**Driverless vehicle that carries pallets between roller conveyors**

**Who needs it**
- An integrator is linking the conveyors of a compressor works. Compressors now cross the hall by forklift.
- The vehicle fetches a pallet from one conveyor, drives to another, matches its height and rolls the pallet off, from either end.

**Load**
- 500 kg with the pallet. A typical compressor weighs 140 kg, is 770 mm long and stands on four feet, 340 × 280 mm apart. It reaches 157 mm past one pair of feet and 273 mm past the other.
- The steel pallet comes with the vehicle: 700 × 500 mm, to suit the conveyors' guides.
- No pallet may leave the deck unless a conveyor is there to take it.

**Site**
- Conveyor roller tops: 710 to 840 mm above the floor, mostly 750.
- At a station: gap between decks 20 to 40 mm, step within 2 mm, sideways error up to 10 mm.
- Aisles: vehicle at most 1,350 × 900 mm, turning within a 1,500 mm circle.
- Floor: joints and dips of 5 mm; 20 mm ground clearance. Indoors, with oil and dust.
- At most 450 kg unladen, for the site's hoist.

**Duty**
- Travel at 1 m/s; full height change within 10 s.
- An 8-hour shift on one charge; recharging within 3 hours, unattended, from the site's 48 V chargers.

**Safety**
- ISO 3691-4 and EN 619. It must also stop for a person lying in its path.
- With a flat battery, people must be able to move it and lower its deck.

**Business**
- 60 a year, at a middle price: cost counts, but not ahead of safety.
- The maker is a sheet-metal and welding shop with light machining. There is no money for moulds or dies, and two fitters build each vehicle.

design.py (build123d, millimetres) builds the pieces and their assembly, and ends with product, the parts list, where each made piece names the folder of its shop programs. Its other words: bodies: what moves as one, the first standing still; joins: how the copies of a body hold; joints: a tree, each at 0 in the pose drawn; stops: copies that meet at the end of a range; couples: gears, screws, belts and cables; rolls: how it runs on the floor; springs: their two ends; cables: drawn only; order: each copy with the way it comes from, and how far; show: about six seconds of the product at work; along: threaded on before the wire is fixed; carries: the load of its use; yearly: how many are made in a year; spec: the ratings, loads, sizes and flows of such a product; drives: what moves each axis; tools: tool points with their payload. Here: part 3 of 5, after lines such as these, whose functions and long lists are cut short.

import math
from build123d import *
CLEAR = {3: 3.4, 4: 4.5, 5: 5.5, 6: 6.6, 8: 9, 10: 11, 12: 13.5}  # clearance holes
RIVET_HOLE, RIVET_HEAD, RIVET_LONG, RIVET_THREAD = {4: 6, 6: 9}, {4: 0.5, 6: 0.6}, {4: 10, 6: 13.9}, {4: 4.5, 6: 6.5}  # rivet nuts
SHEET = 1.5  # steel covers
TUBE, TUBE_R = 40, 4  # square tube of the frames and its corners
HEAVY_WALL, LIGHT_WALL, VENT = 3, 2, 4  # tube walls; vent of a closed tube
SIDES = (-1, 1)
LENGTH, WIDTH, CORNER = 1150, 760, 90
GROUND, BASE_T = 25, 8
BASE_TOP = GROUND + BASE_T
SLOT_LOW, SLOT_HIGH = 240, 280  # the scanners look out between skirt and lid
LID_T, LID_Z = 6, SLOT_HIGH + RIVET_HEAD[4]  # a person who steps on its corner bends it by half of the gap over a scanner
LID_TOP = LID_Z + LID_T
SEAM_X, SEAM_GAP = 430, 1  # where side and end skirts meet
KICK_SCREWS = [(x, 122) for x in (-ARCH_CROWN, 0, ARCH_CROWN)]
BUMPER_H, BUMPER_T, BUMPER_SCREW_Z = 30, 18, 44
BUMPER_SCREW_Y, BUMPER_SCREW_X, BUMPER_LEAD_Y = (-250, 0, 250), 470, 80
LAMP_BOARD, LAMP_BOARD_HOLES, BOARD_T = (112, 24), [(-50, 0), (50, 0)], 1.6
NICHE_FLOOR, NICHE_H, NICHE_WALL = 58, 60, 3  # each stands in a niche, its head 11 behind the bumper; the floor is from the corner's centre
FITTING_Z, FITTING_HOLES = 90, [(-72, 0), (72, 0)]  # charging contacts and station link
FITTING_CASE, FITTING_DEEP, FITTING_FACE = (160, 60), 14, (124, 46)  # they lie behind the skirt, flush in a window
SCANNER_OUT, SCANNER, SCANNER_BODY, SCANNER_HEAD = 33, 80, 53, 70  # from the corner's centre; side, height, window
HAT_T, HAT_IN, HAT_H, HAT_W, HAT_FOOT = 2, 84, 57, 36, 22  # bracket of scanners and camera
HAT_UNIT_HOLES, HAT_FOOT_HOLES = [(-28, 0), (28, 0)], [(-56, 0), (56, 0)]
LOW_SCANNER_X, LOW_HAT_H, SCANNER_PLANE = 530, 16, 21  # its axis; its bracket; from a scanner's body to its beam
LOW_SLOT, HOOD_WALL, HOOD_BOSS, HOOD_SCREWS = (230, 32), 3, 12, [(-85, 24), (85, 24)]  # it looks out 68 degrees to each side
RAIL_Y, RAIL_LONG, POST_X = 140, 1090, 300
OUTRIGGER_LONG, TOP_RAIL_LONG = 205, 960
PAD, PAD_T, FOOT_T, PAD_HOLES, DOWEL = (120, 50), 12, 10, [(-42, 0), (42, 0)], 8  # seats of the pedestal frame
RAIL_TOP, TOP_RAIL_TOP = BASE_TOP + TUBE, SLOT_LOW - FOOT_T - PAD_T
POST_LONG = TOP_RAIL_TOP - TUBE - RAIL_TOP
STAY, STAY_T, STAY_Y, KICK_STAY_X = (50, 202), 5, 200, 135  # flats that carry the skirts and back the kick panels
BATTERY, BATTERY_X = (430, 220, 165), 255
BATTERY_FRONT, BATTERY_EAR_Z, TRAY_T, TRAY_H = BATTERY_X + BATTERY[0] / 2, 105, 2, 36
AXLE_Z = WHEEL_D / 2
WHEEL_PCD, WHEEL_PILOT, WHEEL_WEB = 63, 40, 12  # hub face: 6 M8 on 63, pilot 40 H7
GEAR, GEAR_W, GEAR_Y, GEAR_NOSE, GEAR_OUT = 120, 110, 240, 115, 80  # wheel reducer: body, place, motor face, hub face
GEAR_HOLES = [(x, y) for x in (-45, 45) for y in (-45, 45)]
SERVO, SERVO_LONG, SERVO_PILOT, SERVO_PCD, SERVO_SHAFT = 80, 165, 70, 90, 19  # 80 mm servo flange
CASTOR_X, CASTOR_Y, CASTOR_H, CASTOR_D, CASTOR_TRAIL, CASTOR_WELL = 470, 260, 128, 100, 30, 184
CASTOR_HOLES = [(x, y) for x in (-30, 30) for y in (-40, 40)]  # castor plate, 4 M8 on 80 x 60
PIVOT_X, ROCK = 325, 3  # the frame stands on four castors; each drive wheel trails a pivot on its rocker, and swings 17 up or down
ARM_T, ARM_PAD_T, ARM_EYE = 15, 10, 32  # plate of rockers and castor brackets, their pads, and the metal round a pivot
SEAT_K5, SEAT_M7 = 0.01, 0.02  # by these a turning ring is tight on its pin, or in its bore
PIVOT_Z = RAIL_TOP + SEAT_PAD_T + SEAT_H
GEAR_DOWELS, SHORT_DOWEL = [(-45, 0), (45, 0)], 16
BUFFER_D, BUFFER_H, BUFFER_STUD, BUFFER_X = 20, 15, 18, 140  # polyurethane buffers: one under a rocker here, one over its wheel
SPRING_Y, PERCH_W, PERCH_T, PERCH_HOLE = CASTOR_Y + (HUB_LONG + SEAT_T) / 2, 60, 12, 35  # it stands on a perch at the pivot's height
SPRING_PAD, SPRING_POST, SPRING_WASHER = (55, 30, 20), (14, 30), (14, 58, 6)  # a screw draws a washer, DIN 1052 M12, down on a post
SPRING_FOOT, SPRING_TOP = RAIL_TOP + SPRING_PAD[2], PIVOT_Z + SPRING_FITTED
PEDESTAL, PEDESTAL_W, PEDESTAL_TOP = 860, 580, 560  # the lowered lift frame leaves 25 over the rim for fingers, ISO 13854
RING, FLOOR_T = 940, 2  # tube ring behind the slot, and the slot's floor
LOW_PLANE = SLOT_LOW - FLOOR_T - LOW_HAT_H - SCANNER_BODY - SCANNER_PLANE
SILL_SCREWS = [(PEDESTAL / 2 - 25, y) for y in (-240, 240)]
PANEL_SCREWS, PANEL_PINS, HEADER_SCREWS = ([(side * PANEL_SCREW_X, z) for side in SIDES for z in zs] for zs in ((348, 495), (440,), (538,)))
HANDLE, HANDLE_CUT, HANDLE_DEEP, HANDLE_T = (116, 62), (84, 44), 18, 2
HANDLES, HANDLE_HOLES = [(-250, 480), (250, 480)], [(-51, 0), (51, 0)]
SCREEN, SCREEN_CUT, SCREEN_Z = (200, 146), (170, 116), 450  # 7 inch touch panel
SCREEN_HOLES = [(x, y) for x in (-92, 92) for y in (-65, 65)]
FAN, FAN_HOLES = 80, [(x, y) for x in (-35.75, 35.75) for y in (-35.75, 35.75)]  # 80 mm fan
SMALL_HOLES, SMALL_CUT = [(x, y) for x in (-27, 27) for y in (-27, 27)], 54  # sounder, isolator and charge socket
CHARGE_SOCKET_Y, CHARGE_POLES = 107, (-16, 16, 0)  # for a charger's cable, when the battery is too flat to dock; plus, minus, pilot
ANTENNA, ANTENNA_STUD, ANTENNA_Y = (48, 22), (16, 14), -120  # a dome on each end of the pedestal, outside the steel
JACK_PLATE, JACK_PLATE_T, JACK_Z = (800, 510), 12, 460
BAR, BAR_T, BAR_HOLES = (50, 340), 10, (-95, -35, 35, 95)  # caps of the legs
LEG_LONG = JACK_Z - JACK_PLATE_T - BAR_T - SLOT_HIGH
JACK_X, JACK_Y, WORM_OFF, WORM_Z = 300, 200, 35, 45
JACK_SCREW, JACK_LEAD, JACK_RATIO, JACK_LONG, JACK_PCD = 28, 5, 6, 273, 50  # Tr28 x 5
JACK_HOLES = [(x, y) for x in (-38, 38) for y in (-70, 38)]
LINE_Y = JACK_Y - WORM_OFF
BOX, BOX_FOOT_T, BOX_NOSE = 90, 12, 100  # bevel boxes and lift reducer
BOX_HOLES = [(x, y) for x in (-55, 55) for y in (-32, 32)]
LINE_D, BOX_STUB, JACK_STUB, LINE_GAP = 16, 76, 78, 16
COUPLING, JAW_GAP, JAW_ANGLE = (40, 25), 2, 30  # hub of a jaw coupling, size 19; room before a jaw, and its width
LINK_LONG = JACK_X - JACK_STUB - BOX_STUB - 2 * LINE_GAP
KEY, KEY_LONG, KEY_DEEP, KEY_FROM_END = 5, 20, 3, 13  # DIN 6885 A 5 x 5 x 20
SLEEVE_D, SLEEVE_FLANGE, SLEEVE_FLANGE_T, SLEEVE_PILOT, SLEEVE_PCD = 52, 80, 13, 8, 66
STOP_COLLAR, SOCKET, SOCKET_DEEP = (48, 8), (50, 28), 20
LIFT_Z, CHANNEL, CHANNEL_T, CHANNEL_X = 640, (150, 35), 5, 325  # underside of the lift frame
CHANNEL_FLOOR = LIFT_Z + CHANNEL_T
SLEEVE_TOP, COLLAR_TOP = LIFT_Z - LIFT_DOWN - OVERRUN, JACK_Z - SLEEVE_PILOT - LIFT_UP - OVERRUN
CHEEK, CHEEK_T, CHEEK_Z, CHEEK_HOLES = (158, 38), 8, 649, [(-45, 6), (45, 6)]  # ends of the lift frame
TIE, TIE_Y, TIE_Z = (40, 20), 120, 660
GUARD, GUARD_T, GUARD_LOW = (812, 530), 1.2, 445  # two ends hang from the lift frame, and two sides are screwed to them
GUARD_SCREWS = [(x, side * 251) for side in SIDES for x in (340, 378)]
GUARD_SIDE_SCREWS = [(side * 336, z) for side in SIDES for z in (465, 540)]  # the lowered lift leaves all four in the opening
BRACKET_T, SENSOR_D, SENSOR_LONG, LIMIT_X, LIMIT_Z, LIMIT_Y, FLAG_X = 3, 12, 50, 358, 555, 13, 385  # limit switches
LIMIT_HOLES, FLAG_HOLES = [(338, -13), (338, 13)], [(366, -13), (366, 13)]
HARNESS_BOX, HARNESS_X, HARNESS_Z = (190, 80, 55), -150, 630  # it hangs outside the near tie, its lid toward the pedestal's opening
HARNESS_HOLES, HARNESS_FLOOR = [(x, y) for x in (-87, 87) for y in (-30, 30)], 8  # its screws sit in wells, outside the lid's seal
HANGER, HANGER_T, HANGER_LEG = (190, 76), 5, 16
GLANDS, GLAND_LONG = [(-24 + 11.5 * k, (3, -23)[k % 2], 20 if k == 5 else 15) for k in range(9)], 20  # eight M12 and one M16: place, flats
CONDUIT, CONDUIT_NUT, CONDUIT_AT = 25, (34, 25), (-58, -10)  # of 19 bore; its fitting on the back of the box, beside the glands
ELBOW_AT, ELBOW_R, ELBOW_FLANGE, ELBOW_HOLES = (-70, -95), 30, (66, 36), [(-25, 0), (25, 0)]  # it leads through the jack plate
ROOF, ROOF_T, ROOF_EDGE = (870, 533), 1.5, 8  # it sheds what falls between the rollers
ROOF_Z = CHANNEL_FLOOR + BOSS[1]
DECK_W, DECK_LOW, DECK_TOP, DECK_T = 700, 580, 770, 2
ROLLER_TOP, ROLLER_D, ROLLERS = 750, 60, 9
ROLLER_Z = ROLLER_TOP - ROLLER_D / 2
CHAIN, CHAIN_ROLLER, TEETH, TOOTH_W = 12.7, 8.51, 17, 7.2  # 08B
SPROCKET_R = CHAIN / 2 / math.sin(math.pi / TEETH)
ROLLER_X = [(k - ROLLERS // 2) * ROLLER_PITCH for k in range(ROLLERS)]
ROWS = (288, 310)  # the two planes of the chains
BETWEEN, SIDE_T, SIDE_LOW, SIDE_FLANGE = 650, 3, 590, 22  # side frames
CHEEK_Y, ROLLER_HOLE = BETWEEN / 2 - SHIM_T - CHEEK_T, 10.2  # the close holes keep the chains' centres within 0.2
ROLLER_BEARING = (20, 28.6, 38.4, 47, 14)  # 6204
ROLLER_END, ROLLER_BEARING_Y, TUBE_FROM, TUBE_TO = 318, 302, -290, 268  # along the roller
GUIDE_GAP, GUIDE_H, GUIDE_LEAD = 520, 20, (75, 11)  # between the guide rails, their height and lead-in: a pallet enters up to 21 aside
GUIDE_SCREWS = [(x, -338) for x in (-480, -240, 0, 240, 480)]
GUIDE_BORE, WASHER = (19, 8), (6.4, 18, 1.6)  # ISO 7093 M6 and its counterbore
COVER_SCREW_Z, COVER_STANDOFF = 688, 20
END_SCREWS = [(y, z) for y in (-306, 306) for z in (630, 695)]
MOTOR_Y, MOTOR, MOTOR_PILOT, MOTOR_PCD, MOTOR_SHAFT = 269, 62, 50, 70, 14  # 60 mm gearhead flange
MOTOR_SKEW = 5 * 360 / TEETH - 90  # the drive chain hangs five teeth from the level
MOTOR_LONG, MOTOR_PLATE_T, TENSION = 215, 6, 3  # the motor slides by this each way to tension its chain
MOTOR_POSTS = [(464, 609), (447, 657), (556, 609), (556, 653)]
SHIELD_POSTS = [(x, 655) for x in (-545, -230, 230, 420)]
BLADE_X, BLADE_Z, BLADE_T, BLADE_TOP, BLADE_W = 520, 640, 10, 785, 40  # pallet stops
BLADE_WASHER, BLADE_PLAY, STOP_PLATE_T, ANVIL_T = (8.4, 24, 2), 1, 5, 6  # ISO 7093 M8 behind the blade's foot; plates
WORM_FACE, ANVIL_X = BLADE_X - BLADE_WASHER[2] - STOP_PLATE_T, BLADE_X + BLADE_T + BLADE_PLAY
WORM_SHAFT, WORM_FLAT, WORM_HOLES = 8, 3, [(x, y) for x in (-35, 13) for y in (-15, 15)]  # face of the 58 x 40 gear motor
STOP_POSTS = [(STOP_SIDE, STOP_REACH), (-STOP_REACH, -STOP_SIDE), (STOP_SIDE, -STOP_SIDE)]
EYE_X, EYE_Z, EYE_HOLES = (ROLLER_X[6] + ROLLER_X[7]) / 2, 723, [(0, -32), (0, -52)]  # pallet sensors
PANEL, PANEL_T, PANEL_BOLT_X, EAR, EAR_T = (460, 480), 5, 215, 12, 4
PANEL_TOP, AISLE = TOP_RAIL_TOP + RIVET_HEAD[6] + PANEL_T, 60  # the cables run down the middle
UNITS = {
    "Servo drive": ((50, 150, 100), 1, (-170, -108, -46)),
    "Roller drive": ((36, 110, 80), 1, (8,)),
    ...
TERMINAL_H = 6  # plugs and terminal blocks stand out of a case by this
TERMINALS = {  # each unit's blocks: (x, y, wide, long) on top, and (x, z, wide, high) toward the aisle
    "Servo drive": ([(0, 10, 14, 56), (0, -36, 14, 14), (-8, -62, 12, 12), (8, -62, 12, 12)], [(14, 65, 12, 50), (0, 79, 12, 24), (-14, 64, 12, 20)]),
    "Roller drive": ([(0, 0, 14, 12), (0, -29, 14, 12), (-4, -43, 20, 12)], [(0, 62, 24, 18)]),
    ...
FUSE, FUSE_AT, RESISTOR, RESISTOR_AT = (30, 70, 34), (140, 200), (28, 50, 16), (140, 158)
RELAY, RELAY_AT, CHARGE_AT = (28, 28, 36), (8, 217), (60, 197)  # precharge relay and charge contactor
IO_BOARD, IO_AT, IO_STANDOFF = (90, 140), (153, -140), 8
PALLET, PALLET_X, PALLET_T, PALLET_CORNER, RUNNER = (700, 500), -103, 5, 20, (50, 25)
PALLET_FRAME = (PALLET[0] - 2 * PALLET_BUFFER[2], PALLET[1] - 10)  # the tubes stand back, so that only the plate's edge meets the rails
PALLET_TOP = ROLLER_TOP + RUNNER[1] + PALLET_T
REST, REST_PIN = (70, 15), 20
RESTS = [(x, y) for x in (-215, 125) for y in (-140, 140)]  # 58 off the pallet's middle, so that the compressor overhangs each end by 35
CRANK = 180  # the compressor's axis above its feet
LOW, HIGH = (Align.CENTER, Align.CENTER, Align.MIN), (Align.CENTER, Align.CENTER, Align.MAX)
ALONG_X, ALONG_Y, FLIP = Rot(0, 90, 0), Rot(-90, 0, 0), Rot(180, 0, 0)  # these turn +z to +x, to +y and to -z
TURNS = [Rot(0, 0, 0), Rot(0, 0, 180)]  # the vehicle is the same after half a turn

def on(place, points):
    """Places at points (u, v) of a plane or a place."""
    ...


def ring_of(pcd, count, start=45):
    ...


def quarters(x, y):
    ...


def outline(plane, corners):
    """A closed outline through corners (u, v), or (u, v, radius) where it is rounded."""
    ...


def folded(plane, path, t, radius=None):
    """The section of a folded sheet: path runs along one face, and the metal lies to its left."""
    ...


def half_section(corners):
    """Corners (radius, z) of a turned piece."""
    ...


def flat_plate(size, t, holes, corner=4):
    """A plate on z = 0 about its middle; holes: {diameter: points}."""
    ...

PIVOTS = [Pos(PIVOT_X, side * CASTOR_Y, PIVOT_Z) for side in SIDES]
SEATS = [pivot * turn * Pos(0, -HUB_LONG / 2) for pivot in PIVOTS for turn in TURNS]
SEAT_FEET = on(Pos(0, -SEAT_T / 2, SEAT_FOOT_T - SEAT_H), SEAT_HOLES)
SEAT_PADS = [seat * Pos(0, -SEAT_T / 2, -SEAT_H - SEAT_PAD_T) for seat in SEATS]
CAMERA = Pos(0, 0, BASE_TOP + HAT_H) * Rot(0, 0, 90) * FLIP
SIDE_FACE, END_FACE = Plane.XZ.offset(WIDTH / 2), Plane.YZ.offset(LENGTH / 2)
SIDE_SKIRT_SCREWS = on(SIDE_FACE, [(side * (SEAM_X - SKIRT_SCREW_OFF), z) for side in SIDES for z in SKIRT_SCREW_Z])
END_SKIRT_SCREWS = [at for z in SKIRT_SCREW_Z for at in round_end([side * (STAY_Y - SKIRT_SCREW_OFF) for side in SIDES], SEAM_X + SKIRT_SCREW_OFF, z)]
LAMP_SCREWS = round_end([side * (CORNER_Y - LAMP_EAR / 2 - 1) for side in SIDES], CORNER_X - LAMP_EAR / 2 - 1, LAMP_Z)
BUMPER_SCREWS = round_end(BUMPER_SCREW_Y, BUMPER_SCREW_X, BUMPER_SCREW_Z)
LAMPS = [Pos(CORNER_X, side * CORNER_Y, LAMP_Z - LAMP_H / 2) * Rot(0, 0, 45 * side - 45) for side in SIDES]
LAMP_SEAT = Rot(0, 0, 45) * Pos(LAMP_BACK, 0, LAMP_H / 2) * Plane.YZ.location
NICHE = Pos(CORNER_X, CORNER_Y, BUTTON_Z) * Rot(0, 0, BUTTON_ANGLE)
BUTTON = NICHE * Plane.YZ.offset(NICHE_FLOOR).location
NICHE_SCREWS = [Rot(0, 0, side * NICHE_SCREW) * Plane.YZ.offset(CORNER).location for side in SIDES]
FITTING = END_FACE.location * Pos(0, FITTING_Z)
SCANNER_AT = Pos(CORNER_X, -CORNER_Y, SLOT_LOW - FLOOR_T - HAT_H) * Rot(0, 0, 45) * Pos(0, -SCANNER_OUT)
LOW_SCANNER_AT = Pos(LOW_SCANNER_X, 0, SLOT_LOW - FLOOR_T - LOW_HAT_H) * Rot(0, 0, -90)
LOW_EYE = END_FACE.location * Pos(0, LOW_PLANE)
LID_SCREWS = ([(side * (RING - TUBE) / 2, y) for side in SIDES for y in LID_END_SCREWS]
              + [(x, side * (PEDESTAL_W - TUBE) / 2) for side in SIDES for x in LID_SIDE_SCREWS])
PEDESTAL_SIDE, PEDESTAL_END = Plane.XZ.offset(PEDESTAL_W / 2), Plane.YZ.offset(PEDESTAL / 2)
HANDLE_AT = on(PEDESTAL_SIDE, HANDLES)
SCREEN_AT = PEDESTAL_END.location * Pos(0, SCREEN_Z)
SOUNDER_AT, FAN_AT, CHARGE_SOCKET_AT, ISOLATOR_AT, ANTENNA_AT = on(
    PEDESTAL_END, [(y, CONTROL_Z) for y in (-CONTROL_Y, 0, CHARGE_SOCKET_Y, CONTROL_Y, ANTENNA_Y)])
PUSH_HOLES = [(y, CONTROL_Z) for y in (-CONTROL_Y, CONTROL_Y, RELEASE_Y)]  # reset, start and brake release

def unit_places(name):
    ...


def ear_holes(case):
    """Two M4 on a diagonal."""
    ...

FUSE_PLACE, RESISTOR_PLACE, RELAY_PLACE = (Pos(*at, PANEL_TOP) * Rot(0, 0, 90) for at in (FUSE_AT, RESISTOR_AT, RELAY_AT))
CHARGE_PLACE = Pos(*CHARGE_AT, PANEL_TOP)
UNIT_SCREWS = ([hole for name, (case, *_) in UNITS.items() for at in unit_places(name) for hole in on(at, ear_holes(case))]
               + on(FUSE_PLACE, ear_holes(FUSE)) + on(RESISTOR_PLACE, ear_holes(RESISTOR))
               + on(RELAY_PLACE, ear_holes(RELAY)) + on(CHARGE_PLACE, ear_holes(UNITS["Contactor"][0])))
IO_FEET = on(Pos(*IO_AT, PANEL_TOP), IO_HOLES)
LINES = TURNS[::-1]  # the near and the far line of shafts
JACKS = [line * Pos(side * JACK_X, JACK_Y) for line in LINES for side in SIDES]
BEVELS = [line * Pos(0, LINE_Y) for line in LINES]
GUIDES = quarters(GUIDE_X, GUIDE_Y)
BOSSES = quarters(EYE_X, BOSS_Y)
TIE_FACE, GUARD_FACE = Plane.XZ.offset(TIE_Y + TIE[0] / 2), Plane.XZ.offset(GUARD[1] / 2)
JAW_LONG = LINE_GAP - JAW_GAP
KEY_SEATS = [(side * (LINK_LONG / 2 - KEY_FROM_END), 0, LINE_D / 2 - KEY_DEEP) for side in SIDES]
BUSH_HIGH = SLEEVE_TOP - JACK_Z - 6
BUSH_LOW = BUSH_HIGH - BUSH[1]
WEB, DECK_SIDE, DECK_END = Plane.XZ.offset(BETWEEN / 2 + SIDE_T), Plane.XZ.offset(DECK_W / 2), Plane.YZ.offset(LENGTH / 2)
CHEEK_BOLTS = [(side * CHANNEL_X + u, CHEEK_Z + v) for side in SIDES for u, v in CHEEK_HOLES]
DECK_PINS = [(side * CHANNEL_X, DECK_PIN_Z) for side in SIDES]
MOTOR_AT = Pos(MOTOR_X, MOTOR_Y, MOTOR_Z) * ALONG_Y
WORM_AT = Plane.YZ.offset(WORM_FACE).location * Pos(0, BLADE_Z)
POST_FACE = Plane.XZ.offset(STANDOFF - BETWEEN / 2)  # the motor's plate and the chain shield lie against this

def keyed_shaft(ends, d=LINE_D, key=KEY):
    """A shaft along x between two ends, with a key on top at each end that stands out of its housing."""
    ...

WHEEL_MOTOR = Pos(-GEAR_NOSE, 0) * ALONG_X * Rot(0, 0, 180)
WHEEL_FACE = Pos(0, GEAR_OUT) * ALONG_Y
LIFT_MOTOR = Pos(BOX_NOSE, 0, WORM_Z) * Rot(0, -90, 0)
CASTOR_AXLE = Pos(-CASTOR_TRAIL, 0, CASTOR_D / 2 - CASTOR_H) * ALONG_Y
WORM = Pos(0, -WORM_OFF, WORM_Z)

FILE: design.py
def jaws(count, start, inside):
    """Jaws of a coupling, or arms of its spider, about x; the first stands so far round from +z."""
    spread = COUPLING[0] * math.tan(math.radians(JAW_ANGLE / 2))
    with BuildSketch(Plane.YZ) as sketch:
        with PolarLocations(0, count, 90 + start):
            Polygon((COUPLING[0] / 10, -spread / 10), (COUPLING[0], -spread), (COUPLING[0], spread), (COUPLING[0] / 10, spread / 10), align=None)
        Circle(COUPLING[0] / 2, mode=Mode.INTERSECT)
        Circle(inside, mode=Mode.SUBTRACT)
    return sketch.sketch


def make_coupling():
    """A hub of a jaw coupling: its shaft ends at x = 0, and its jaws stand toward +x."""
    d, long = COUPLING
    with BuildPart() as hub:
        with Locations(ALONG_X):
            Cylinder(d / 2, long, align=HIGH)
        extrude(jaws(3, JAW_ANGLE, 11), JAW_LONG, dir=(1, 0, 0))
        with Locations(ALONG_X):
            Hole(LINE_D / 2)
        with Locations((-long / 2, 0, 0)):
            Box(long, KEY, LINE_D / 2 + 2.3, align=LOW, mode=Mode.SUBTRACT)
            Box(long, d, 1.5, align=(Align.CENTER, Align.MAX, Align.CENTER), mode=Mode.SUBTRACT)  # the slit, and the screw across it
            with Locations((0, -14, 0)):
                Cylinder(2.5, 4)
                with Locations((0, 0, 6)):
                    Cylinder(4.6, 20, align=LOW, mode=Mode.SUBTRACT)
                    Cylinder(4.2, 4, align=LOW)
    return hub.part


def make_coupling_spider():
    wide = LINE_GAP - 2 * JAW_GAP
    with BuildPart() as spider:
        Cylinder(10.5, wide, rotation=(0, 90, 0))
        extrude(jaws(6, 0, 10), wide / 2, both=True)
        with Locations(ALONG_X):
            with PolarLocations(15.5, 6):
                Cylinder(2.5, LINE_GAP)  # nubs keep it in the middle, between the hubs
    return spider.part


def sprocket_teeth(z):
    """The outline of an 08B sprocket about the plane z, with a gap toward +x."""
    seat = CHAIN_ROLLER / 2 + 0.1
    with BuildSketch(Plane.XY.offset(z)) as teeth:
        Circle(SPROCKET_R + 2.5)
        with PolarLocations(SPROCKET_R, TEETH):
            Circle(seat, mode=Mode.SUBTRACT)
            Polygon((-1.8, -0.9 * seat), (4, -1.45 * seat), (4, 1.45 * seat), (-1.8, 0.9 * seat), align=None, mode=Mode.SUBTRACT)
    return teeth.sketch


def make_roller_sprocket():
    r, spigot, seat, neck = ROLLER_D / 2, ROLLER_D / 2 - LIGHT_WALL - 0.1, (ROLLER_BEARING[3] - SEAT_M7) / 2, 27.5
    corners = [(21, TUBE_TO - 8), (spigot - 1, TUBE_TO - 8), (spigot, TUBE_TO - 7), (spigot, TUBE_TO), (r, TUBE_TO), (r, TUBE_TO + 9),
               (neck, TUBE_TO + 9), (neck, ROLLER_END), (seat + 0.6, ROLLER_END), (seat, ROLLER_END - 0.6),
               (seat, ROLLER_BEARING_Y), (21, ROLLER_BEARING_Y)]
    with BuildPart() as head:
        for row in ROWS:
            extrude(sprocket_teeth(row), TOOTH_W / 2, both=True)
        Cylinder(neck - 1, ROLLER_END, align=LOW, mode=Mode.SUBTRACT)
        revolve(half_section(corners))
    return head.part


def make_motor_sprocket():
    with BuildPart() as sprocket:
        extrude(sprocket_teeth(0), TOOTH_W / 2, both=True)
        Cylinder(22.5, 24, align=LOW)
        Hole(MOTOR_SHAFT / 2 + 0.01)
        Box(MOTOR_SHAFT / 2 + 2.3, KEY, 60, align=(Align.MAX, Align.CENTER, Align.CENTER), mode=Mode.SUBTRACT)
        with Locations(Pos(-22.5, 0, 12) * ALONG_X):
            Hole(6 / 2, 14)
    return sprocket.part


def make_chain(centres):
    """A closed 08B chain round two like sprockets, the first at the origin and the second on +x."""
    run, pins = centres / CHAIN, []
    for k in range(round(2 * run + TEETH)):
        back, s = divmod(k, run + TEETH / 2)
        pin = Vector((min(s, run) - run / 2) * CHAIN, 0) + Vector(0, SPROCKET_R).rotate(Axis.Z, min(run - s, 0) * 360 / TEETH)
        pins.append(pin.rotate(Axis.Z, 180 * back) + Vector(centres / 2, 0))
    with BuildPart() as chain:
        with BuildSketch(Plane.XY.offset(3.9), Plane.XY.offset(-7.3)):  # the link plates, drawn as one waisted band
            with Locations((centres / 2, 0)):
                SlotCenterToCenter(centres, 2 * SPROCKET_R + 8.4)
                SlotCenterToCenter(centres, 2 * SPROCKET_R - 8.4, mode=Mode.SUBTRACT)
            with Locations(*pins):
                Circle(5.9)
        extrude(amount=3.4)
        with Locations(*pins):
            Cylinder(CHAIN_ROLLER / 2, 7.8)
    return chain.part


def make_roller_motor():
    with BuildPart() as motor:
        with BuildSketch():
            RectangleRounded(MOTOR, MOTOR, 4)
        extrude(amount=-16)
        Cylinder(MOTOR / 2 - 1, 85, align=HIGH)  # planetary gearhead
        with BuildSketch(Plane.XY.offset(-85)):
            RectangleRounded(MOTOR - 2, MOTOR - 2, 8)
        extrude(amount=85 - MOTOR_LONG)
        Cylinder(MOTOR_PILOT / 2, 3, align=LOW)
        Hole(MOTOR_SHAFT / 2 + 0.05, 25.2)
        with Locations(*ring_of(MOTOR_PCD, 4)):
            Hole(5 / 2, 12)
    return motor.part


def make_roller_motor_shaft():
    with BuildPart() as shaft:
        add(keyed_shaft((-25, 44), MOTOR_SHAFT), rotation=(0, -90, 0))
    return shaft.part


def make_stop_motor():
    with BuildPart() as motor:
        with BuildSketch():
            with Locations((-11, 0)):
                RectangleRounded(58, 40, 3)
        extrude(amount=-33)
        with Locations(Pos(-40, 0, -16.5) * ALONG_X):
            Cylinder(15.75, 66, align=HIGH)  # motor and encoder
        Cylinder(6.5, 1, align=LOW)
        Hole(WORM_SHAFT / 2 + 0.05)
        with Locations((0, 0, -16.5)):
            Cylinder(12.2, 10.2, mode=Mode.SUBTRACT)
        with Locations(*WORM_HOLES):
            Hole(4 / 2, 6)
    return motor.part


def make_stop_motor_shaft():
    with BuildPart() as shaft:
        revolve(half_section([(0, -33), (WORM_SHAFT / 2, -33), (WORM_SHAFT / 2, 14.6), (WORM_SHAFT / 2 - 0.4, 15), (0, 15)]))
        with Locations((0, 0, -16.5)):
            Cylinder(12, 10)  # the worm wheel
        with Locations((WORM_FLAT + WORM_SHAFT / 2, 0, 3)):
            Box(WORM_SHAFT, WORM_SHAFT, 12, align=LOW, mode=Mode.SUBTRACT)  # the flat
    return shaft.part


# ======== Bought fittings and electrics


def make_bumper():
    x, y, start = LENGTH / 2 + BUMPER_T, WIDTH / 2 + BUMPER_T, SEAM_X + 5
    with BuildPart() as bumper:
        extrude(folded(Plane.XY.offset(GROUND), [(start, -y), (x, -y), (x, y), (start, y)], BUMPER_T, CORNER), BUMPER_H)
        level = bumper.edges().filter_by(Plane.XY)
        sides = [edge for edge in level if abs(edge.center().Y) > y - 1 or edge.center().X > x - 1]
        fillet(sides + level.filter_by(GeomType.CIRCLE).group_by(SortBy.RADIUS)[-1], 11)
        with Locations(*BUMPER_SCREWS):
            Hole(4 / 2, 8)
        with Locations(*on(END_FACE, [(BUMPER_LEAD_Y, BUMPER_SCREW_Z)])):
            Cylinder(3.8, 4, align=HIGH)  # the lead's moulded sleeve passes the skirt
    return bumper.part


def make_handle():
    with BuildPart() as handle:
        add(flat_plate(HANDLE, HANDLE_T, {CLEAR[4]: HANDLE_HOLES}))
        with BuildSketch():
            RectangleRounded(*HANDLE_CUT, 4)
        extrude(amount=-HANDLE_DEEP)
        with BuildSketch():
            RectangleRounded(HANDLE_CUT[0] - 3, HANDLE_CUT[1] - 3, 3)
        extrude(amount=1.5 - HANDLE_DEEP, mode=Mode.SUBTRACT)
        with BuildSketch():  # the fingers go in under the lip
            with Locations((0, -4)):
                RectangleRounded(HANDLE_CUT[0] - 3, HANDLE_CUT[1] - 11, 3)
        extrude(amount=HANDLE_T, mode=Mode.SUBTRACT)
    return handle.part


def make_stop_button():
    with BuildPart() as body:
        revolve(half_section([(0, -13), (11, -13), (11, 0), (14.75, 0), (14.75, 11, 1.2), (9.1, 11), (9.1, 5), (0, 5)]))
    return body.part


def make_stop_button_head():
    with BuildPart() as head:
        revolve(half_section([(0, 10), (9, 10), (9, 20), (20, 20, 1.5), (20, 39, 9.5), (0, 39)]))
    return head.part


def make_stop_button_contacts():
    with BuildPart() as contacts:
        revolve(half_section([(11, -13), (14.5, -13), (14.5, -NICHE_WALL), (11, -NICHE_WALL)]))  # its ring nut bears behind the niche's floor
        with Locations((0, 0, -13)):
            Box(29.5, 29.5, 6, align=HIGH)
            with GridLocations(10, 0, 2, 1):
                Box(9.7, 38, 34, align=HIGH)
    return contacts.part


def make_push_button():
    with BuildPart() as button:
        revolve(half_section([(0, -34), (10, -34), (10, -16), (11, -16), (11, 0), (12.5, 0), (12.5, 1.4),
                              (11.7, 2.2), (9.7, 2.2), (9.7, 1.7), (8.5, 1.7), (8.5, 2.5), (0, 2.5)]))
    return button.part


def make_panel_nut(d, flats, high):
    with BuildPart() as nut:
        with BuildSketch():
            RegularPolygon(flats / 2, 6, major_radius=False)
            Circle(d / 2, mode=Mode.SUBTRACT)
        extrude(amount=high)
    return nut.part

def panel_unit(size, deep, holes, d):
    """A case on z = 0 with tapped holes in that face."""
    with BuildPart() as case:
        with BuildSketch():
            RectangleRounded(*size, 4)
        extrude(amount=deep)
        with Locations(*holes):
            Hole(d / 2, min(deep - 1, 2.5 * d))
    return case.part


def make_screen():
    with BuildPart() as screen:
        add(panel_unit(SCREEN, 9, SCREEN_HOLES, 4))
        with Locations((0, 0, 9)):
            Box(155, 88, 2, mode=Mode.SUBTRACT)
        with BuildSketch():
            RectangleRounded(*SCREEN_CUT, 2)
        extrude(amount=-16)
    return screen.part


def make_fan():
    with BuildPart() as fan:
        add(panel_unit((FAN, FAN), 25, FAN_HOLES, 4))
        Hole(38)
        Cylinder(17.5, 3, align=LOW)
        Cylinder(4, 20, align=LOW)
        Box(FAN - 2, 4, 3, align=LOW)
        Box(4, FAN - 2, 3, align=LOW)
    return fan.part


def make_fan_rotor():
    with BuildPart() as rotor:
        with Locations((0, 0, 14)):
            Cylinder(17.5, 21)
            with PolarLocations(26, 7):
                Box(19, 20, 1.5, rotation=(40, 0, 0))
        Hole(4.05, 20.1)
    return rotor.part


def make_sounder():
    with BuildPart() as sounder:
        add(panel_unit((66, 66), 33, SMALL_HOLES, 4))
        Cone(26, 8, 10, align=LOW, mode=Mode.SUBTRACT)
    return sounder.part


def make_isolator():
    with BuildPart() as isolator:
        add(panel_unit((68, 68), 30, SMALL_HOLES, 4))
        Cylinder(26, 8, align=HIGH)
        Box(12, 48, 24, align=HIGH)  # the grip
        with Locations((-14, 0, 30), (14, 0, 30)):
            Cylinder(7, 10, align=LOW)  # M8 terminals under their boots
    return isolator.part


def make_charge_socket():
    with BuildPart() as socket:
        add(panel_unit((68, 68), 30, SMALL_HOLES, 4))
        Cylinder(26, 12, align=HIGH)  # the sprung cap over its shrouded contacts
        with Locations((0, 20, -12)):
            Box(20, 4, 6, align=HIGH)  # a tab for the thumb
        with Locations(*[(0, y, 30) for y in CHARGE_POLES]):
            Cylinder(6, 10, align=LOW)  # two poles and the pilot, under their boots
    return socket.part


def make_antenna():
    (d, high), (stud, long) = ANTENNA, ANTENNA_STUD
    with BuildPart() as antenna:
        revolve(half_section([(0, -long), (stud / 2, -long), (stud / 2, 0), (d / 2, 0), (d / 2 - 2, high, 12), (0, high)]))
    return antenna.part


def flush_unit():
    """A case behind the skirt, along +z, whose face fills the skirt's window."""
    with BuildPart() as unit:
        add(panel_unit(FITTING_CASE, FITTING_DEEP, FITTING_HOLES, 5))
        with BuildSketch():
            RectangleRounded(*FITTING_FACE, 4)
        extrude(amount=-SHEET)
    return unit.part


def make_charging_contacts():
    with BuildPart() as block:
        add(flush_unit())
        with Locations((0, 0, -SHEET)):
            with GridLocations(0, 28, 1, 2):
                Box(116, 14, 1)  # two poles
            Box(30, 6, 1)  # the charger's pilot
        with Locations((0, 0, FITTING_DEEP)):
            Box(60, 20, 14, align=LOW)  # terminals under their cover
    return block.part


def make_station_link():
    with BuildPart() as link:
        add(flush_unit())
        with Locations((-20, 0, -SHEET), (20, 0, -SHEET)):
            Cylinder(9, 4, mode=Mode.SUBTRACT)  # sender and receiver
    return link.part


def make_scanner():
    with BuildPart() as scanner:
        add(panel_unit((SCANNER, SCANNER), SCANNER_BODY, HAT_UNIT_HOLES, 4))
        with Locations(Pos(0, SCANNER / 2, 28) * ALONG_Y):
            Cylinder(8, 14, align=LOW)  # M12 plug
    return scanner.part


def make_scanner_window():
    r = SCANNER_HEAD / 2
    with BuildPart() as window:
        revolve(half_section([(0, 0), (r, 0), (r, 6), (r - 7, 7), (r - 2, 35), (r - 1, 35), (r - 1, 41, 2), (0, 41)]))
    return window.part


def make_camera():
    with BuildPart() as camera:
        add(panel_unit((70, 50), 45, HAT_UNIT_HOLES, 4))
        Cylinder(11, 20, align=HIGH)
        with Locations((0, 0, 45)):
            Cylinder(8, 12, align=LOW)
    return camera.part


def make_proximity_switch(nose=SENSOR_LONG / 2):
    """An M12 sensor; its lock nut stands on z = 0, and the barrel reaches by nose below it."""
    with BuildPart() as switch:
        with Locations((0, 0, -nose)):
            Cylinder(SENSOR_D / 2, SENSOR_LONG, align=LOW)
        with BuildSketch():
            RegularPolygon(8.5, 6, major_radius=False)
        extrude(amount=4)
    return switch.part


def make_harness_box():
    long, high, deep = HARNESS_BOX
    with BuildPart() as box:
        add(flat_plate((long, high), deep, {CLEAR[4]: HARNESS_HOLES}))
        with BuildSketch(Plane.XY.offset(deep - 10)):  # the lid's seam
            Rectangle(2 * long, 2 * high)
            RectangleRounded(long - 2, high - 2, 3, mode=Mode.SUBTRACT)
        extrude(amount=1, mode=Mode.SUBTRACT)
        with Locations(*on(Plane.XY.offset(deep), HARNESS_HOLES)):
            Hole(4.25, deep - HARNESS_FLOOR)
        with BuildSketch():
            for u, v, flats in GLANDS:
                with Locations((u, v)):
                    RegularPolygon(flats / 2, 6, major_radius=False, rotation=30)
        extrude(amount=-GLAND_LONG)
        with Locations(CONDUIT_AT):
            Cylinder(CONDUIT_NUT[0] / 2, CONDUIT_NUT[1], align=HIGH)
    return box.part


def make_conduit_elbow():
    with BuildPart() as elbow:
        add(flat_plate(ELBOW_FLANGE, EAR_T, {CLEAR[4]: ELBOW_HOLES}))
        with BuildSketch(Plane.XY.offset(EAR_T)):
            Circle(CONDUIT / 2 + 2)
        revolve(axis=Axis((0, ELBOW_R, EAR_T), (-1, 0, 0)), revolution_arc=90)
        with Locations(Pos(0, ELBOW_R, EAR_T + ELBOW_R) * ALONG_Y):
            Cylinder(CONDUIT_NUT[0] / 2, CONDUIT_NUT[1], align=LOW)
    return elbow.part


def make_battery():
    long, wide, high = BATTERY
    with BuildPart() as battery:
        Box(long, wide, high, align=LOW)
        fillet(battery.edges().filter_by(Axis.X), 4)
        with Locations(Plane.YZ.offset(long / 2).location * Pos(0, BATTERY_EAR_Z - BASE_TOP - TRAY_T)):
            add(flat_plate((2 * RAIL_Y + 30, 36), 4, {CLEAR[8]: [(side * RAIL_Y, 0) for side in SIDES]}))
            with Locations((0, -40)):  # handle
                Box(120, 10, 26, align=LOW)
                Box(104, 10, 18, align=LOW, mode=Mode.SUBTRACT)
            with Locations((-70, 50), (70, 50)):  # data and power plugs
                Box(44, 40, 24, align=LOW)
    return battery.part


def eared_case(case):
    """A case with two ears for the electrical plate."""
    with BuildPart() as unit:
        add(flat_plate((case[0], case[1] + 2 * EAR), EAR_T, {CLEAR[4]: ear_holes(case)}, corner=2))
        Box(*case, align=LOW)
    return unit.part


def make_wired_unit(name, fins=True):
    """A unit on the electrical plate, with terminals on top and toward -y."""
    (wide, deep, high), (above, ahead) = UNITS[name][0], TERMINALS[name]
    top, front = Plane.XY.offset(high - TERMINAL_H), Plane.XZ.offset(deep / 2 - TERMINAL_H)
    with BuildPart() as unit:
        add(eared_case((wide, deep, EAR_T)))
        with Locations((0, TERMINAL_H / 2)):
            Box(wide, deep - TERMINAL_H, high - TERMINAL_H, align=LOW)
        if fins:
            with Locations(top):
                with GridLocations(8, 0, int(wide // 8) - 1, 1):
                    Box(4, deep, 8, mode=Mode.SUBTRACT)
        for face, blocks in ((top, above), (front, ahead)):
            for u, v, *size in blocks:
                with Locations(*on(face, [(u, v)])):
                    Box(*size, 2 * TERMINAL_H)
    return unit.part


def make_fuse_holder():
    return eared_case(FUSE)


def make_precharge_resistor():
    return eared_case(RESISTOR)


def make_precharge_relay():
    return eared_case(RELAY)


def make_contactor():
    case = UNITS["Contactor"][0]
    with BuildPart() as contactor:
        add(eared_case((*case[:2], 20)))
        Cylinder(case[0] / 2 - 1, case[2] - 10, align=LOW)
        with Locations((0, -11), (0, 11)):
            Cylinder(7, case[2], align=LOW)  # M8 terminals under their boots
    return contactor.part


# ======== The load: a six-cylinder compressor

BANKS = [Pos(55, 0, CRANK) * Rot(angle, 0, 0) * Pos(0, 0, 170) for angle in (-62, 0, 62)]
VALVES = [Pos(-425, 0, CRANK + 140), Pos(230, 0, CRANK + 135) * Rot(0, 0, 180)]


def make_compressor():
    shell = [(0, -488), (85, -488, 20), (122, -465, 30), (126, -352), (138, -352, 3), (138, -322, 3), (106, -322), (106, -133),
             (120, -133, 4), (120, -65), (124, -65), (124, 185, 10), (62, 185), (62, 245, 8), (34, 245), (34, 275, 4), (0, 275)]
    with BuildPart() as body:
        revolve(outline(Plane.XZ.shift_origin((0, 0, CRANK)), [(x, r, *rest) for r, x, *rest in shell]), Axis((0, 0, CRANK), (1, 0, 0)))
        with Locations(*[Pos(-300 + 24 * k, 0, CRANK) * ALONG_X for k in range(7)]):
            Cylinder(122, 9)  # cooling fins
        with Locations(*[Pos(-410, 0, CRANK) * Rot(angle, 0, 0) * Pos(0, 0, 122) for angle in range(30, 360, 30)]):
            Box(104, 9, 24)  # ribs of the end cover
        with Locations((-225, 0, CRANK + 90)):
            Box(150, 150, 90, align=LOW)  # terminal box
        with BuildSketch(Plane.XY.offset(4)):
            with Locations((43, 0)):
                RectangleRounded(252, 256, 16)  # sump
        extrude(amount=CRANK - 30)
        with Locations(*on(Plane.XZ.offset(128), [(40, 95)])):
            Cylinder(18, 14)  # sight glass
        with BuildSketch(*[Plane(bank) for bank in BANKS]):
            RectangleRounded(226, 112, 30)
        extrude(amount=-90)
        with Locations(*VALVES):
            Cylinder(36, 70, align=HIGH)
        with Locations((195, 0, CRANK + 95)):
            Box(80, 60, 50)
        for x in sorted({x for x, _ in RESTS}):
            with Locations((x, 0)):
                add(flat_plate((64, 2 * RESTS[1][1] + 64), 14, {REST_PIN + 2: [(0, y) for _, y in RESTS[:2]]}, corner=16))
                Box(56, 190, CRANK - 60, align=LOW)
    return body.part


def make_compressor_head():
    with BuildPart() as head:
        with BuildSketch():
            RectangleRounded(236, 122, 34)
        extrude(amount=42)
        fillet(head.edges().group_by(Axis.Z)[-1], 16)
        with GridLocations(46, 84, 5, 2):
            Cylinder(8, 52, align=LOW)
    return head.part


def make_compressor_valve():
    with BuildPart() as valve:
        Box(76, 76, 16, align=LOW)
        Cylinder(28, 80, align=LOW)
        with Locations(Pos(0, 0, 72) * ALONG_X):
            Cylinder(27, 76)
            Cylinder(17, 104)
        with Locations((-22, 0, 80), (24, 0, 80)):
            Cylinder(11, 34, align=LOW)
    return valve.part


# ======== Where every copy stands


def both(*places):
    """The places, and the same after half a turn."""
    return [turn * at for turn in TURNS for at in places]


def each(places, inner):
    """The inner places, or points, at each of the places."""
    return [at * (spot if isinstance(spot, Location) else Pos(*spot)) for at in places for spot in inner]


def raised(places, z, turn=Pos()):
    """The places moved along their own z, and turned there."""
    return [at * Pos(0, 0, z) * turn for at in places]


ACROSS = Rot(0, 0, 90)
POSTS = quarters(POST_X, RAIL_Y)
STAYS = [face.location * Pos(side * off, BASE_TOP + STAY[1] / 2) for face, off in ((SIDE_FACE, SEAM_X), (END_FACE, STAY_Y)) for side in SIDES]
KICK_STAYS = on(SIDE_FACE.offset(-SHEET), [(side * KICK_STAY_X, BASE_TOP + STAY[1] / 2) for side in SIDES])
BUFFERS = [Pos(BUFFER_X, side * CASTOR_Y, RAIL_TOP) for side in SIDES] + [Pos(0, side * CASTOR_Y, SLOT_LOW) * FLIP for side in SIDES]
SPRINGS = [Pos(BUFFER_X, side * SPRING_Y) * TURNS[side < 0] for side in SIDES]
BATTERY_EARS = on(Plane.YZ.offset(BATTERY_FRONT), [(side * RAIL_Y, BATTERY_EAR_Z) for side in SIDES])
CASTORS = [Pos(x, side * CASTOR_Y, CASTOR_H) for x in (CASTOR_X, -CASTOR_X) for side in SIDES]
REDUCERS = [Pos(0, -GEAR_Y, AXLE_Z) * FLIP, Pos(0, GEAR_Y, AXLE_Z)]
WHEELS = each(REDUCERS, [WHEEL_FACE])
DRIVE_PADS = [Pos(0, side * GEAR_Y, AXLE_Z + GEAR / 2) for side in SIDES]
ON_PLATE = Pos(0, 0, JACK_Z)
SERVOS = each(REDUCERS, [WHEEL_MOTOR]) + [ON_PLATE * LIFT_MOTOR]
LINKS = [line * Pos(side * (BOX_STUB + LINE_GAP + LINK_LONG / 2), LINE_Y, JACK_Z + WORM_Z) for line in LINES for side in SIDES]
LINE_COUPLINGS = each(LINKS, [(side * (LINK_LONG + LINE_GAP) / 2, 0) for side in SIDES])
CROSS_COUPLINGS = [line * Pos(0, LINE_Y / 2, JACK_Z + WORM_Z) * ACROSS for line in LINES]
HUBS = both(Pos(-LINE_GAP / 2, 0))
BEVEL_PARTS = {"housing": Pos(0, 0, JACK_Z), "input": Pos(0, 0, JACK_Z + WORM_Z) * Rot(0, 0, -90), "output": Pos(0, 0, JACK_Z + WORM_Z)}
LIMITS = on(Plane.YZ.offset(LIMIT_X), [(side * LIMIT_Y, LIMIT_Z) for side in SIDES])
SLEEVES = on(ON_PLATE, GUIDES)
HARNESS_AT, ELBOW = TIE_FACE.location * Pos(HARNESS_X, HARNESS_Z, HANGER_T), Pos(*ELBOW_AT, JACK_Z)
GUARD_SIDE_AT = both(*on(GUARD_FACE, GUARD_SIDE_SCREWS))
EYES = both(Pos(EYE_X, 0))
ROLLER_AT = [Pos(x, 0, ROLLER_Z) * ALONG_Y * Rot(0, 0, 90 + 180 * k) for k, x in enumerate(ROLLER_X)]
ROLLER_ENDS = each(ROLLER_AT, [FLIP, Pos()])
ROLLER_SPACERS = raised(ROLLER_ENDS, ROLLER_BEARING_Y + ROLLER_BEARING[4])
DRIVE_SHAFT = MOTOR_AT * Rot(0, 0, 180 - MOTOR_SKEW)
DRIVE_SPROCKET = DRIVE_SHAFT * Pos(0, 0, ROWS[0] - MOTOR_Y)
BLADES = both(WORM_AT * Pos(0, 0, BLADE_X - WORM_FACE))
STOP_SPACERS = both(*on(WORM_AT * Pos(0, 0, STOP_PLATE_T), STOP_POSTS))
END_NUTS = raised(on(DECK_END, END_SCREWS), -DECK_T - SIDE_T, FLIP)
DECK_POSTS = raised(on(POST_FACE, MOTOR_POSTS + SHIELD_POSTS), 0, FLIP)
COVER_SCREWS = both(*on(DECK_SIDE, [(0, COVER_SCREW_Z)]))
RAIL_SCREWS = both(*on(Pos(0, 0, DECK_TOP + GUIDE_H - GUIDE_BORE[1]), GUIDE_SCREWS))
SCANNERS, LOW_SCANNERS = both(SCANNER_AT), both(LOW_SCANNER_AT)
SCANNER_BASES = raised(SCANNERS, HAT_T) + raised(LOW_SCANNERS, 0, FLIP)
HAT_FEET = raised(SCANNERS + [CAMERA], HAT_H) + raised(LOW_SCANNERS, LOW_HAT_H)
INSIDE = Pos(0, 0, -SHEET) * FLIP  # behind a cover, facing in
CONTROL_END = TURNS[1]
PUSH_BUTTONS = on(CONTROL_END * PEDESTAL_END.location, PUSH_HOLES)
LAMP_BOARDS = each(both(*LAMPS), [LAMP_SEAT * Pos(0, 0, -BOARD_T)])
PALLET_AT, LOAD = Pos(PALLET_X, 0, ROLLER_TOP + RUNNER[1] / 2), Pos(0, 0, PALLET_TOP + REST[1])
PALLET_BUFFERS = each([PALLET_AT], both(Plane.YZ.offset(PALLET_FRAME[0] / 2).location))

AT = {
    # base frame
    "Base plate": [Pos(0, 0, GROUND)],
    "Floor rail": [Pos(0, side * RAIL_Y, BASE_TOP + TUBE / 2) for side in SIDES],
    "Outrigger": [Pos(x, side * (RAIL_Y + (TUBE + OUTRIGGER_LONG) / 2), BASE_TOP + TUBE / 2) * Rot(0, 0, side * 90)
                  for side in SIDES for x in (BUFFER_X, PIVOT_X)],
    "Seat pad": SEAT_PADS,
    "Seat dowel": SEAT_PADS,
    "Frame post": [Pos(*at, RAIL_TOP + POST_LONG / 2) * ALONG_X for at in POSTS],
    "Top rail": [Pos(0, side * RAIL_Y, TOP_RAIL_TOP - TUBE / 2) for side in SIDES],
    "Frame pad": [Pos(*at, TOP_RAIL_TOP) for at in POSTS],
    "Skirt stay": both(*raised(STAYS + KICK_STAYS, -SHEET - STAY_T)),
    "Castor bracket": [Pos(-end * (BATTERY_FRONT - ARM_T / 2), 0) * Rot(0, 0, side * 90) for end in SIDES for side in SIDES],
    "Castor pad": CASTORS,
    "Spring pad": raised(SPRINGS, RAIL_TOP, ACROSS),
    "Battery tray": [Pos(BATTERY_X, 0, BASE_TOP)],
    "Buffer nut": BUFFERS,
    "Buffer": raised(BUFFERS, RIVET_HEAD[6]),
    # running gear
    "Rocker arm": PIVOTS,
    "Spring perch": raised(SPRINGS, PIVOT_Z - PERCH_T),
    "Spring post": raised(SPRINGS, SPRING_FOOT),
    "Wheel spring": raised(SPRINGS, PIVOT_Z),
    "Spring washer": raised(SPRINGS, SPRING_TOP),
    "Spring screw": raised(SPRINGS, SPRING_TOP + SPRING_WASHER[2]),
    "Drive pad": DRIVE_PADS,
    "Reducer dowel": each(raised(DRIVE_PADS, -SHORT_DOWEL / 2), GEAR_DOWELS),
    "Pivot pin": each(PIVOTS, [ALONG_Y]),
    "Pivot seat": SEATS,
    "Pivot bearing inner": each(SEATS, [Rot(90, 0, 0)]),
    "Pivot bearing outer": each(SEATS, [Rot(90, 0, 0)]),
    "Seat screw": each(SEATS, SEAT_FEET),
    "Castor plate": CASTORS,
    "Castor fork": CASTORS,
    "Castor wheel": each(CASTORS, [CASTOR_AXLE]),
    "Castor screw": each(raised(CASTORS, -8, FLIP), CASTOR_HOLES),
    "Wheel reducer": REDUCERS,
    "Wheel reducer input": SERVOS[:2],
    "Wheel reducer output": WHEELS,
    "Reducer screw": each(raised(DRIVE_PADS, ARM_PAD_T), GEAR_HOLES),
    "Servo motor": SERVOS,
    "Servo shaft": SERVOS,
    "Servo screw": each(raised(SERVOS, -10, FLIP), ring_of(SERVO_PCD, 4)),
    "Wheel centre": WHEELS,
    "Wheel tyre": WHEELS,
    "Wheel screw": each(raised(WHEELS, WHEEL_WEB), ring_of(WHEEL_PCD, 6, 30)),
    # sensors, battery and electrical plate
    "Sensor bracket": SCANNERS + [CAMERA],
    "Low scanner bracket": LOW_SCANNERS,
    "Bracket screw": each(raised(HAT_FEET, -HAT_T, FLIP), HAT_FOOT_HOLES),
    "Bracket nut": each(raised(HAT_FEET[:2] + HAT_FEET[3:], FLOOR_T), HAT_FOOT_HOLES),
    "Sensor screw": each(raised(SCANNERS, 0, FLIP) + raised([CAMERA, *LOW_SCANNERS], HAT_T), HAT_UNIT_HOLES),
    "Scanner": SCANNER_BASES,
    "Scanner window": raised(SCANNER_BASES, SCANNER_BODY),
    "Camera": [CAMERA * FLIP],
    "Battery": [Pos(BATTERY_X, 0, BASE_TOP + TRAY_T)],
    "Battery screw": raised(BATTERY_EARS, EAR_T),
    "Electrical plate": [Pos(0, 0, PANEL_TOP - PANEL_T)],
    "Electrical plate nut": on(Pos(0, 0, TOP_RAIL_TOP), quarters(PANEL_BOLT_X, RAIL_Y)),
    "Electrical plate screw": on(Pos(0, 0, PANEL_TOP), quarters(PANEL_BOLT_X, RAIL_Y)),
    **{name: unit_places(name) for name in UNITS},
    "Fuse holder": [FUSE_PLACE],
    "Precharge resistor": [RESISTOR_PLACE],
    "Precharge relay": [RELAY_PLACE],
    "Charge contactor": [CHARGE_PLACE],
    "Unit screw": raised(UNIT_SCREWS, EAR_T),
    "Board standoff": IO_FEET,
    "IO board": [Pos(*IO_AT, PANEL_TOP + IO_STANDOFF)],
    "IO board screw": raised(IO_FEET, IO_STANDOFF + BOARD_T),
    # pedestal frame and lid
    "Slot floor": [Pos(0, 0, SLOT_LOW - FLOOR_T)],
    "Ring side": both(Pos(0, (TUBE - PEDESTAL_W) / 2, SLOT_LOW + TUBE / 2)),
    "Ring end": both(Pos((RING - TUBE) / 2, 0, SLOT_LOW + TUBE / 2) * ACROSS),
    "Cross tube": both(Pos(POST_X, 0, SLOT_LOW + TUBE / 2) * ACROSS),
    "Frame foot": [Pos(*at, SLOT_LOW - FOOT_T) for at in POSTS],
    "Leg": [Pos(*at, SLOT_HIGH + LEG_LONG / 2) * ALONG_X for at in POSTS],
    "Leg bar": both(Pos(POST_X, 0, SLOT_HIGH + LEG_LONG)),
    "Dowel": on(Pos(0, 0, TOP_RAIL_TOP + 1), POSTS[::3]),
    "Foot screw": each(on(Pos(0, 0, SLOT_LOW), POSTS), PAD_HOLES),
    "Chassis lid": [Pos(0, 0, LID_Z)],
    "Lid nut": on(Pos(0, 0, SLOT_HIGH), LID_SCREWS),
    "Lid screw": on(Pos(0, 0, LID_TOP), LID_SCREWS),
    # skirts
    "Side skirt": TURNS,
    "Kick panel": TURNS,
    "Kick nut": both(*raised(on(SIDE_FACE, KICK_SCREWS), -2 * SHEET, FLIP)),
    "Kick screw": both(*on(SIDE_FACE, KICK_SCREWS)),
    "Side skirt screw": both(*SIDE_SKIRT_SCREWS),
    "End skirt": TURNS,
    "End skirt screw": both(*END_SKIRT_SCREWS),
    "Bumper": TURNS,
    "Bumper screw": both(*each(BUMPER_SCREWS, [INSIDE])),
    "Lamp lens": both(*LAMPS),
    "Lamp screw": both(*LAMP_SCREWS),
    "Lamp board": LAMP_BOARDS,
    "Lamp board screw": each(raised(LAMP_BOARDS, 0, FLIP), LAMP_BOARD_HOLES),
    "Stop collar": both(NICHE),
    "Niche insert": raised(each(both(NICHE), NICHE_SCREWS), -SHEET - 0.2),
    "Niche screw": each(both(NICHE), NICHE_SCREWS),
    "Scanner hood": both(Pos(LOW_SCANNER_X, 0, LOW_PLANE)),
    "Hood insert": both(*raised(on(LOW_EYE, HOOD_SCREWS), -SHEET)),
    "Hood screw": both(*on(LOW_EYE, HOOD_SCREWS)),
    "Stop button": both(BUTTON),
    "Stop button head": both(BUTTON),
    "Stop contacts": both(BUTTON),
    "Station link": [FITTING * INSIDE],
    "Charging contacts": [CONTROL_END * FITTING * INSIDE],
    "Fitting screw": both(*on(FITTING, FITTING_HOLES)),
    # pedestal panels
    "Fan panel": TURNS[:1],
    "Control panel": [CONTROL_END],
    "Panel nut": both(*each(on(PEDESTAL_SIDE.offset(-SHEET), PANEL_SCREWS + HEADER_SCREWS), [INSIDE])),
    "Sill nut": both(*raised(on(Pos(), SILL_SCREWS), LID_Z, FLIP)),
    "Sill screw": both(*on(Pos(0, 0, LID_TOP + SHEET), SILL_SCREWS)),
    "Sounder": [SOUNDER_AT * INSIDE],
    "Fan": [FAN_AT * INSIDE],
    "Fan rotor": [FAN_AT * INSIDE],
    "Isolator": [ISOLATOR_AT * INSIDE],
    "Charge socket": [CHARGE_SOCKET_AT * INSIDE],
    "Fan panel screw": each([SOUNDER_AT, CHARGE_SOCKET_AT, ISOLATOR_AT], SMALL_HOLES) + on(FAN_AT, FAN_HOLES),
    "Antenna": both(ANTENNA_AT),
    "Antenna nut": both(ANTENNA_AT * INSIDE),
    "Screen": [CONTROL_END * SCREEN_AT],
    "Screen screw": on(CONTROL_END * SCREEN_AT * INSIDE, SCREEN_HOLES),
    "Push button": PUSH_BUTTONS,
    "Push button nut": each(PUSH_BUTTONS, [INSIDE]),
    "Panel header": TURNS,
    "Header screw": both(*on(PEDESTAL_SIDE, HEADER_SCREWS)),
    "Side panel": TURNS,
    "Keyhole pin": both(*on(PEDESTAL_SIDE, PANEL_PINS)),
    "Side panel screw": both(*on(PEDESTAL_SIDE, PANEL_SCREWS)),
    "Handle": both(*HANDLE_AT),
    "Handle nut": both(*each(each(HANDLE_AT, HANDLE_HOLES), [INSIDE])),
    "Handle screw": both(*each(raised(HANDLE_AT, HANDLE_T), HANDLE_HOLES)),
    # lift
    "Jack plate": [Pos(0, 0, JACK_Z - JACK_PLATE_T)],
    "Jack plate screw": each(on(ON_PLATE, [(side * POST_X, 0) for side in SIDES]), [(0, y) for y in BAR_HOLES]),
    "Jack housing": raised(JACKS, JACK_Z),
    "Jack worm": each(raised(JACKS, JACK_Z), [WORM]),
    "Jack spindle": raised(JACKS, LIFT_Z),
    "Jack foot screw": each(raised(JACKS, JACK_Z + BOX_FOOT_T), JACK_HOLES),
    "Jack head screw": each(raised(JACKS, CHANNEL_FLOOR), ring_of(JACK_PCD, 4)),
    **{f"{box} {part}": [at * place] for box, at in zip(("Counter bevel", "Bevel"), BEVELS) for part, place in BEVEL_PARTS.items()},
    "Hand shaft": [BEVELS[0] * BEVEL_PARTS["input"] * TURNS[1]],
    "Lift reducer": [ON_PLATE],
    "Lift reducer input": SERVOS[2:],
    "Lift reducer output": raised([ON_PLATE], WORM_Z, ACROSS),
    "Gearbox screw": each(raised(BEVELS + [ACROSS], JACK_Z + BOX_FOOT_T), BOX_HOLES),
    "Link shaft": LINKS,
    "Key": each(LINKS, KEY_SEATS),
    "Line coupling": each(LINE_COUPLINGS, HUBS),
    "Cross coupling": each(CROSS_COUPLINGS, HUBS),
    "Line spider": LINE_COUPLINGS,
    "Cross spider": CROSS_COUPLINGS,
    "Guide sleeve": SLEEVES,
    "Ball bush": raised(SLEEVES, BUSH_LOW),
    "Bush circlip": raised(SLEEVES, BUSH_HIGH),

    "Sleeve screw": each(raised(SLEEVES, -JACK_PLATE_T, FLIP), ring_of(SLEEVE_PCD, 4)),
    "Guide post": on(Pos(0, 0, COLLAR_TOP), GUIDES),
    "Post collar": on(Pos(0, 0, COLLAR_TOP - STOP_COLLAR[1]), GUIDES),
    "Collar screw": raised(on(Pos(), GUIDES), COLLAR_TOP - STOP_COLLAR[1], FLIP),
    "Post screw": on(Pos(0, 0, CHANNEL_FLOOR + SOCKET[1]), GUIDES),
    "Post socket": on(Pos(0, 0, CHANNEL_FLOOR), GUIDES),
    "Lift channel": raised(TURNS, LIFT_Z),
    "Lift cheek": both(*on(Plane.XZ.offset(CHEEK_Y), [(side * CHANNEL_X, CHEEK_Z) for side in SIDES])),
    "Cheek shim": both(*on(Plane.XZ.offset(CHEEK_Y + CHEEK_T), [(side * CHANNEL_X, CHEEK_Z) for side in SIDES])),
    "Lift tie": both(Pos(0, -TIE_Y, TIE_Z)),
    "Finger guard": TURNS,
    "Guard screw": both(*raised(on(Pos(), GUARD_SCREWS), LIFT_Z - GUARD_T, FLIP)),
    "Guard nut": raised(GUARD_SIDE_AT, -2 * GUARD_T, FLIP),
    "Guard side": TURNS,
    "Guard side screw": GUARD_SIDE_AT,
    "Limit bracket": TURNS[:1],
    "Limit bracket screw": on(Pos(0, 0, JACK_Z + BRACKET_T), LIMIT_HOLES),
    "Limit switch": LIMITS,
    "Limit switch nut": raised(LIMITS, -BRACKET_T, FLIP),
    "Limit flag": TURNS[:1],
    "Flag screw": raised(on(Pos(), FLAG_HOLES), LIFT_Z - BRACKET_T, FLIP),
    "Eye bracket": EYES,
    "Eye screw": each(raised(EYES, CHANNEL_FLOOR + BRACKET_T), EYE_HOLES),
    "Pallet sensor": raised(EYES, EYE_Z),
    "Harness hanger": raised([HARNESS_AT], -HANGER_T),
    "Harness box": [HARNESS_AT],
    "Conduit elbow": [ELBOW],
    "Harness screw": each(raised([HARNESS_AT], HARNESS_FLOOR), HARNESS_HOLES) + each(raised([ELBOW], EAR_T), ELBOW_HOLES),
    "Lifting boss": on(Pos(0, 0, CHANNEL_FLOOR), BOSSES),
    "Drip roof": [Pos(0, 0, ROOF_Z)],
    "Roof screw": on(Pos(0, 0, ROOF_Z + ROOF_T), BOSSES),
    # roller deck
    "Side frame": TURNS,
    "Deck pin": both(*raised(on(WEB, DECK_PINS), -SIDE_T, FLIP)),
    "Cheek screw": both(*on(WEB, CHEEK_BOLTS)),
    "Roller tube": ROLLER_AT,
    "Roller cap": raised(ROLLER_AT, -ROLLER_END),
    "Roller sprocket": ROLLER_AT,
    "Roller shaft": ROLLER_AT,
    "Roller bearing inner": raised(ROLLER_ENDS, ROLLER_BEARING_Y),
    "Roller bearing outer": raised(ROLLER_ENDS, ROLLER_BEARING_Y),
    "Roller spacer": ROLLER_SPACERS,
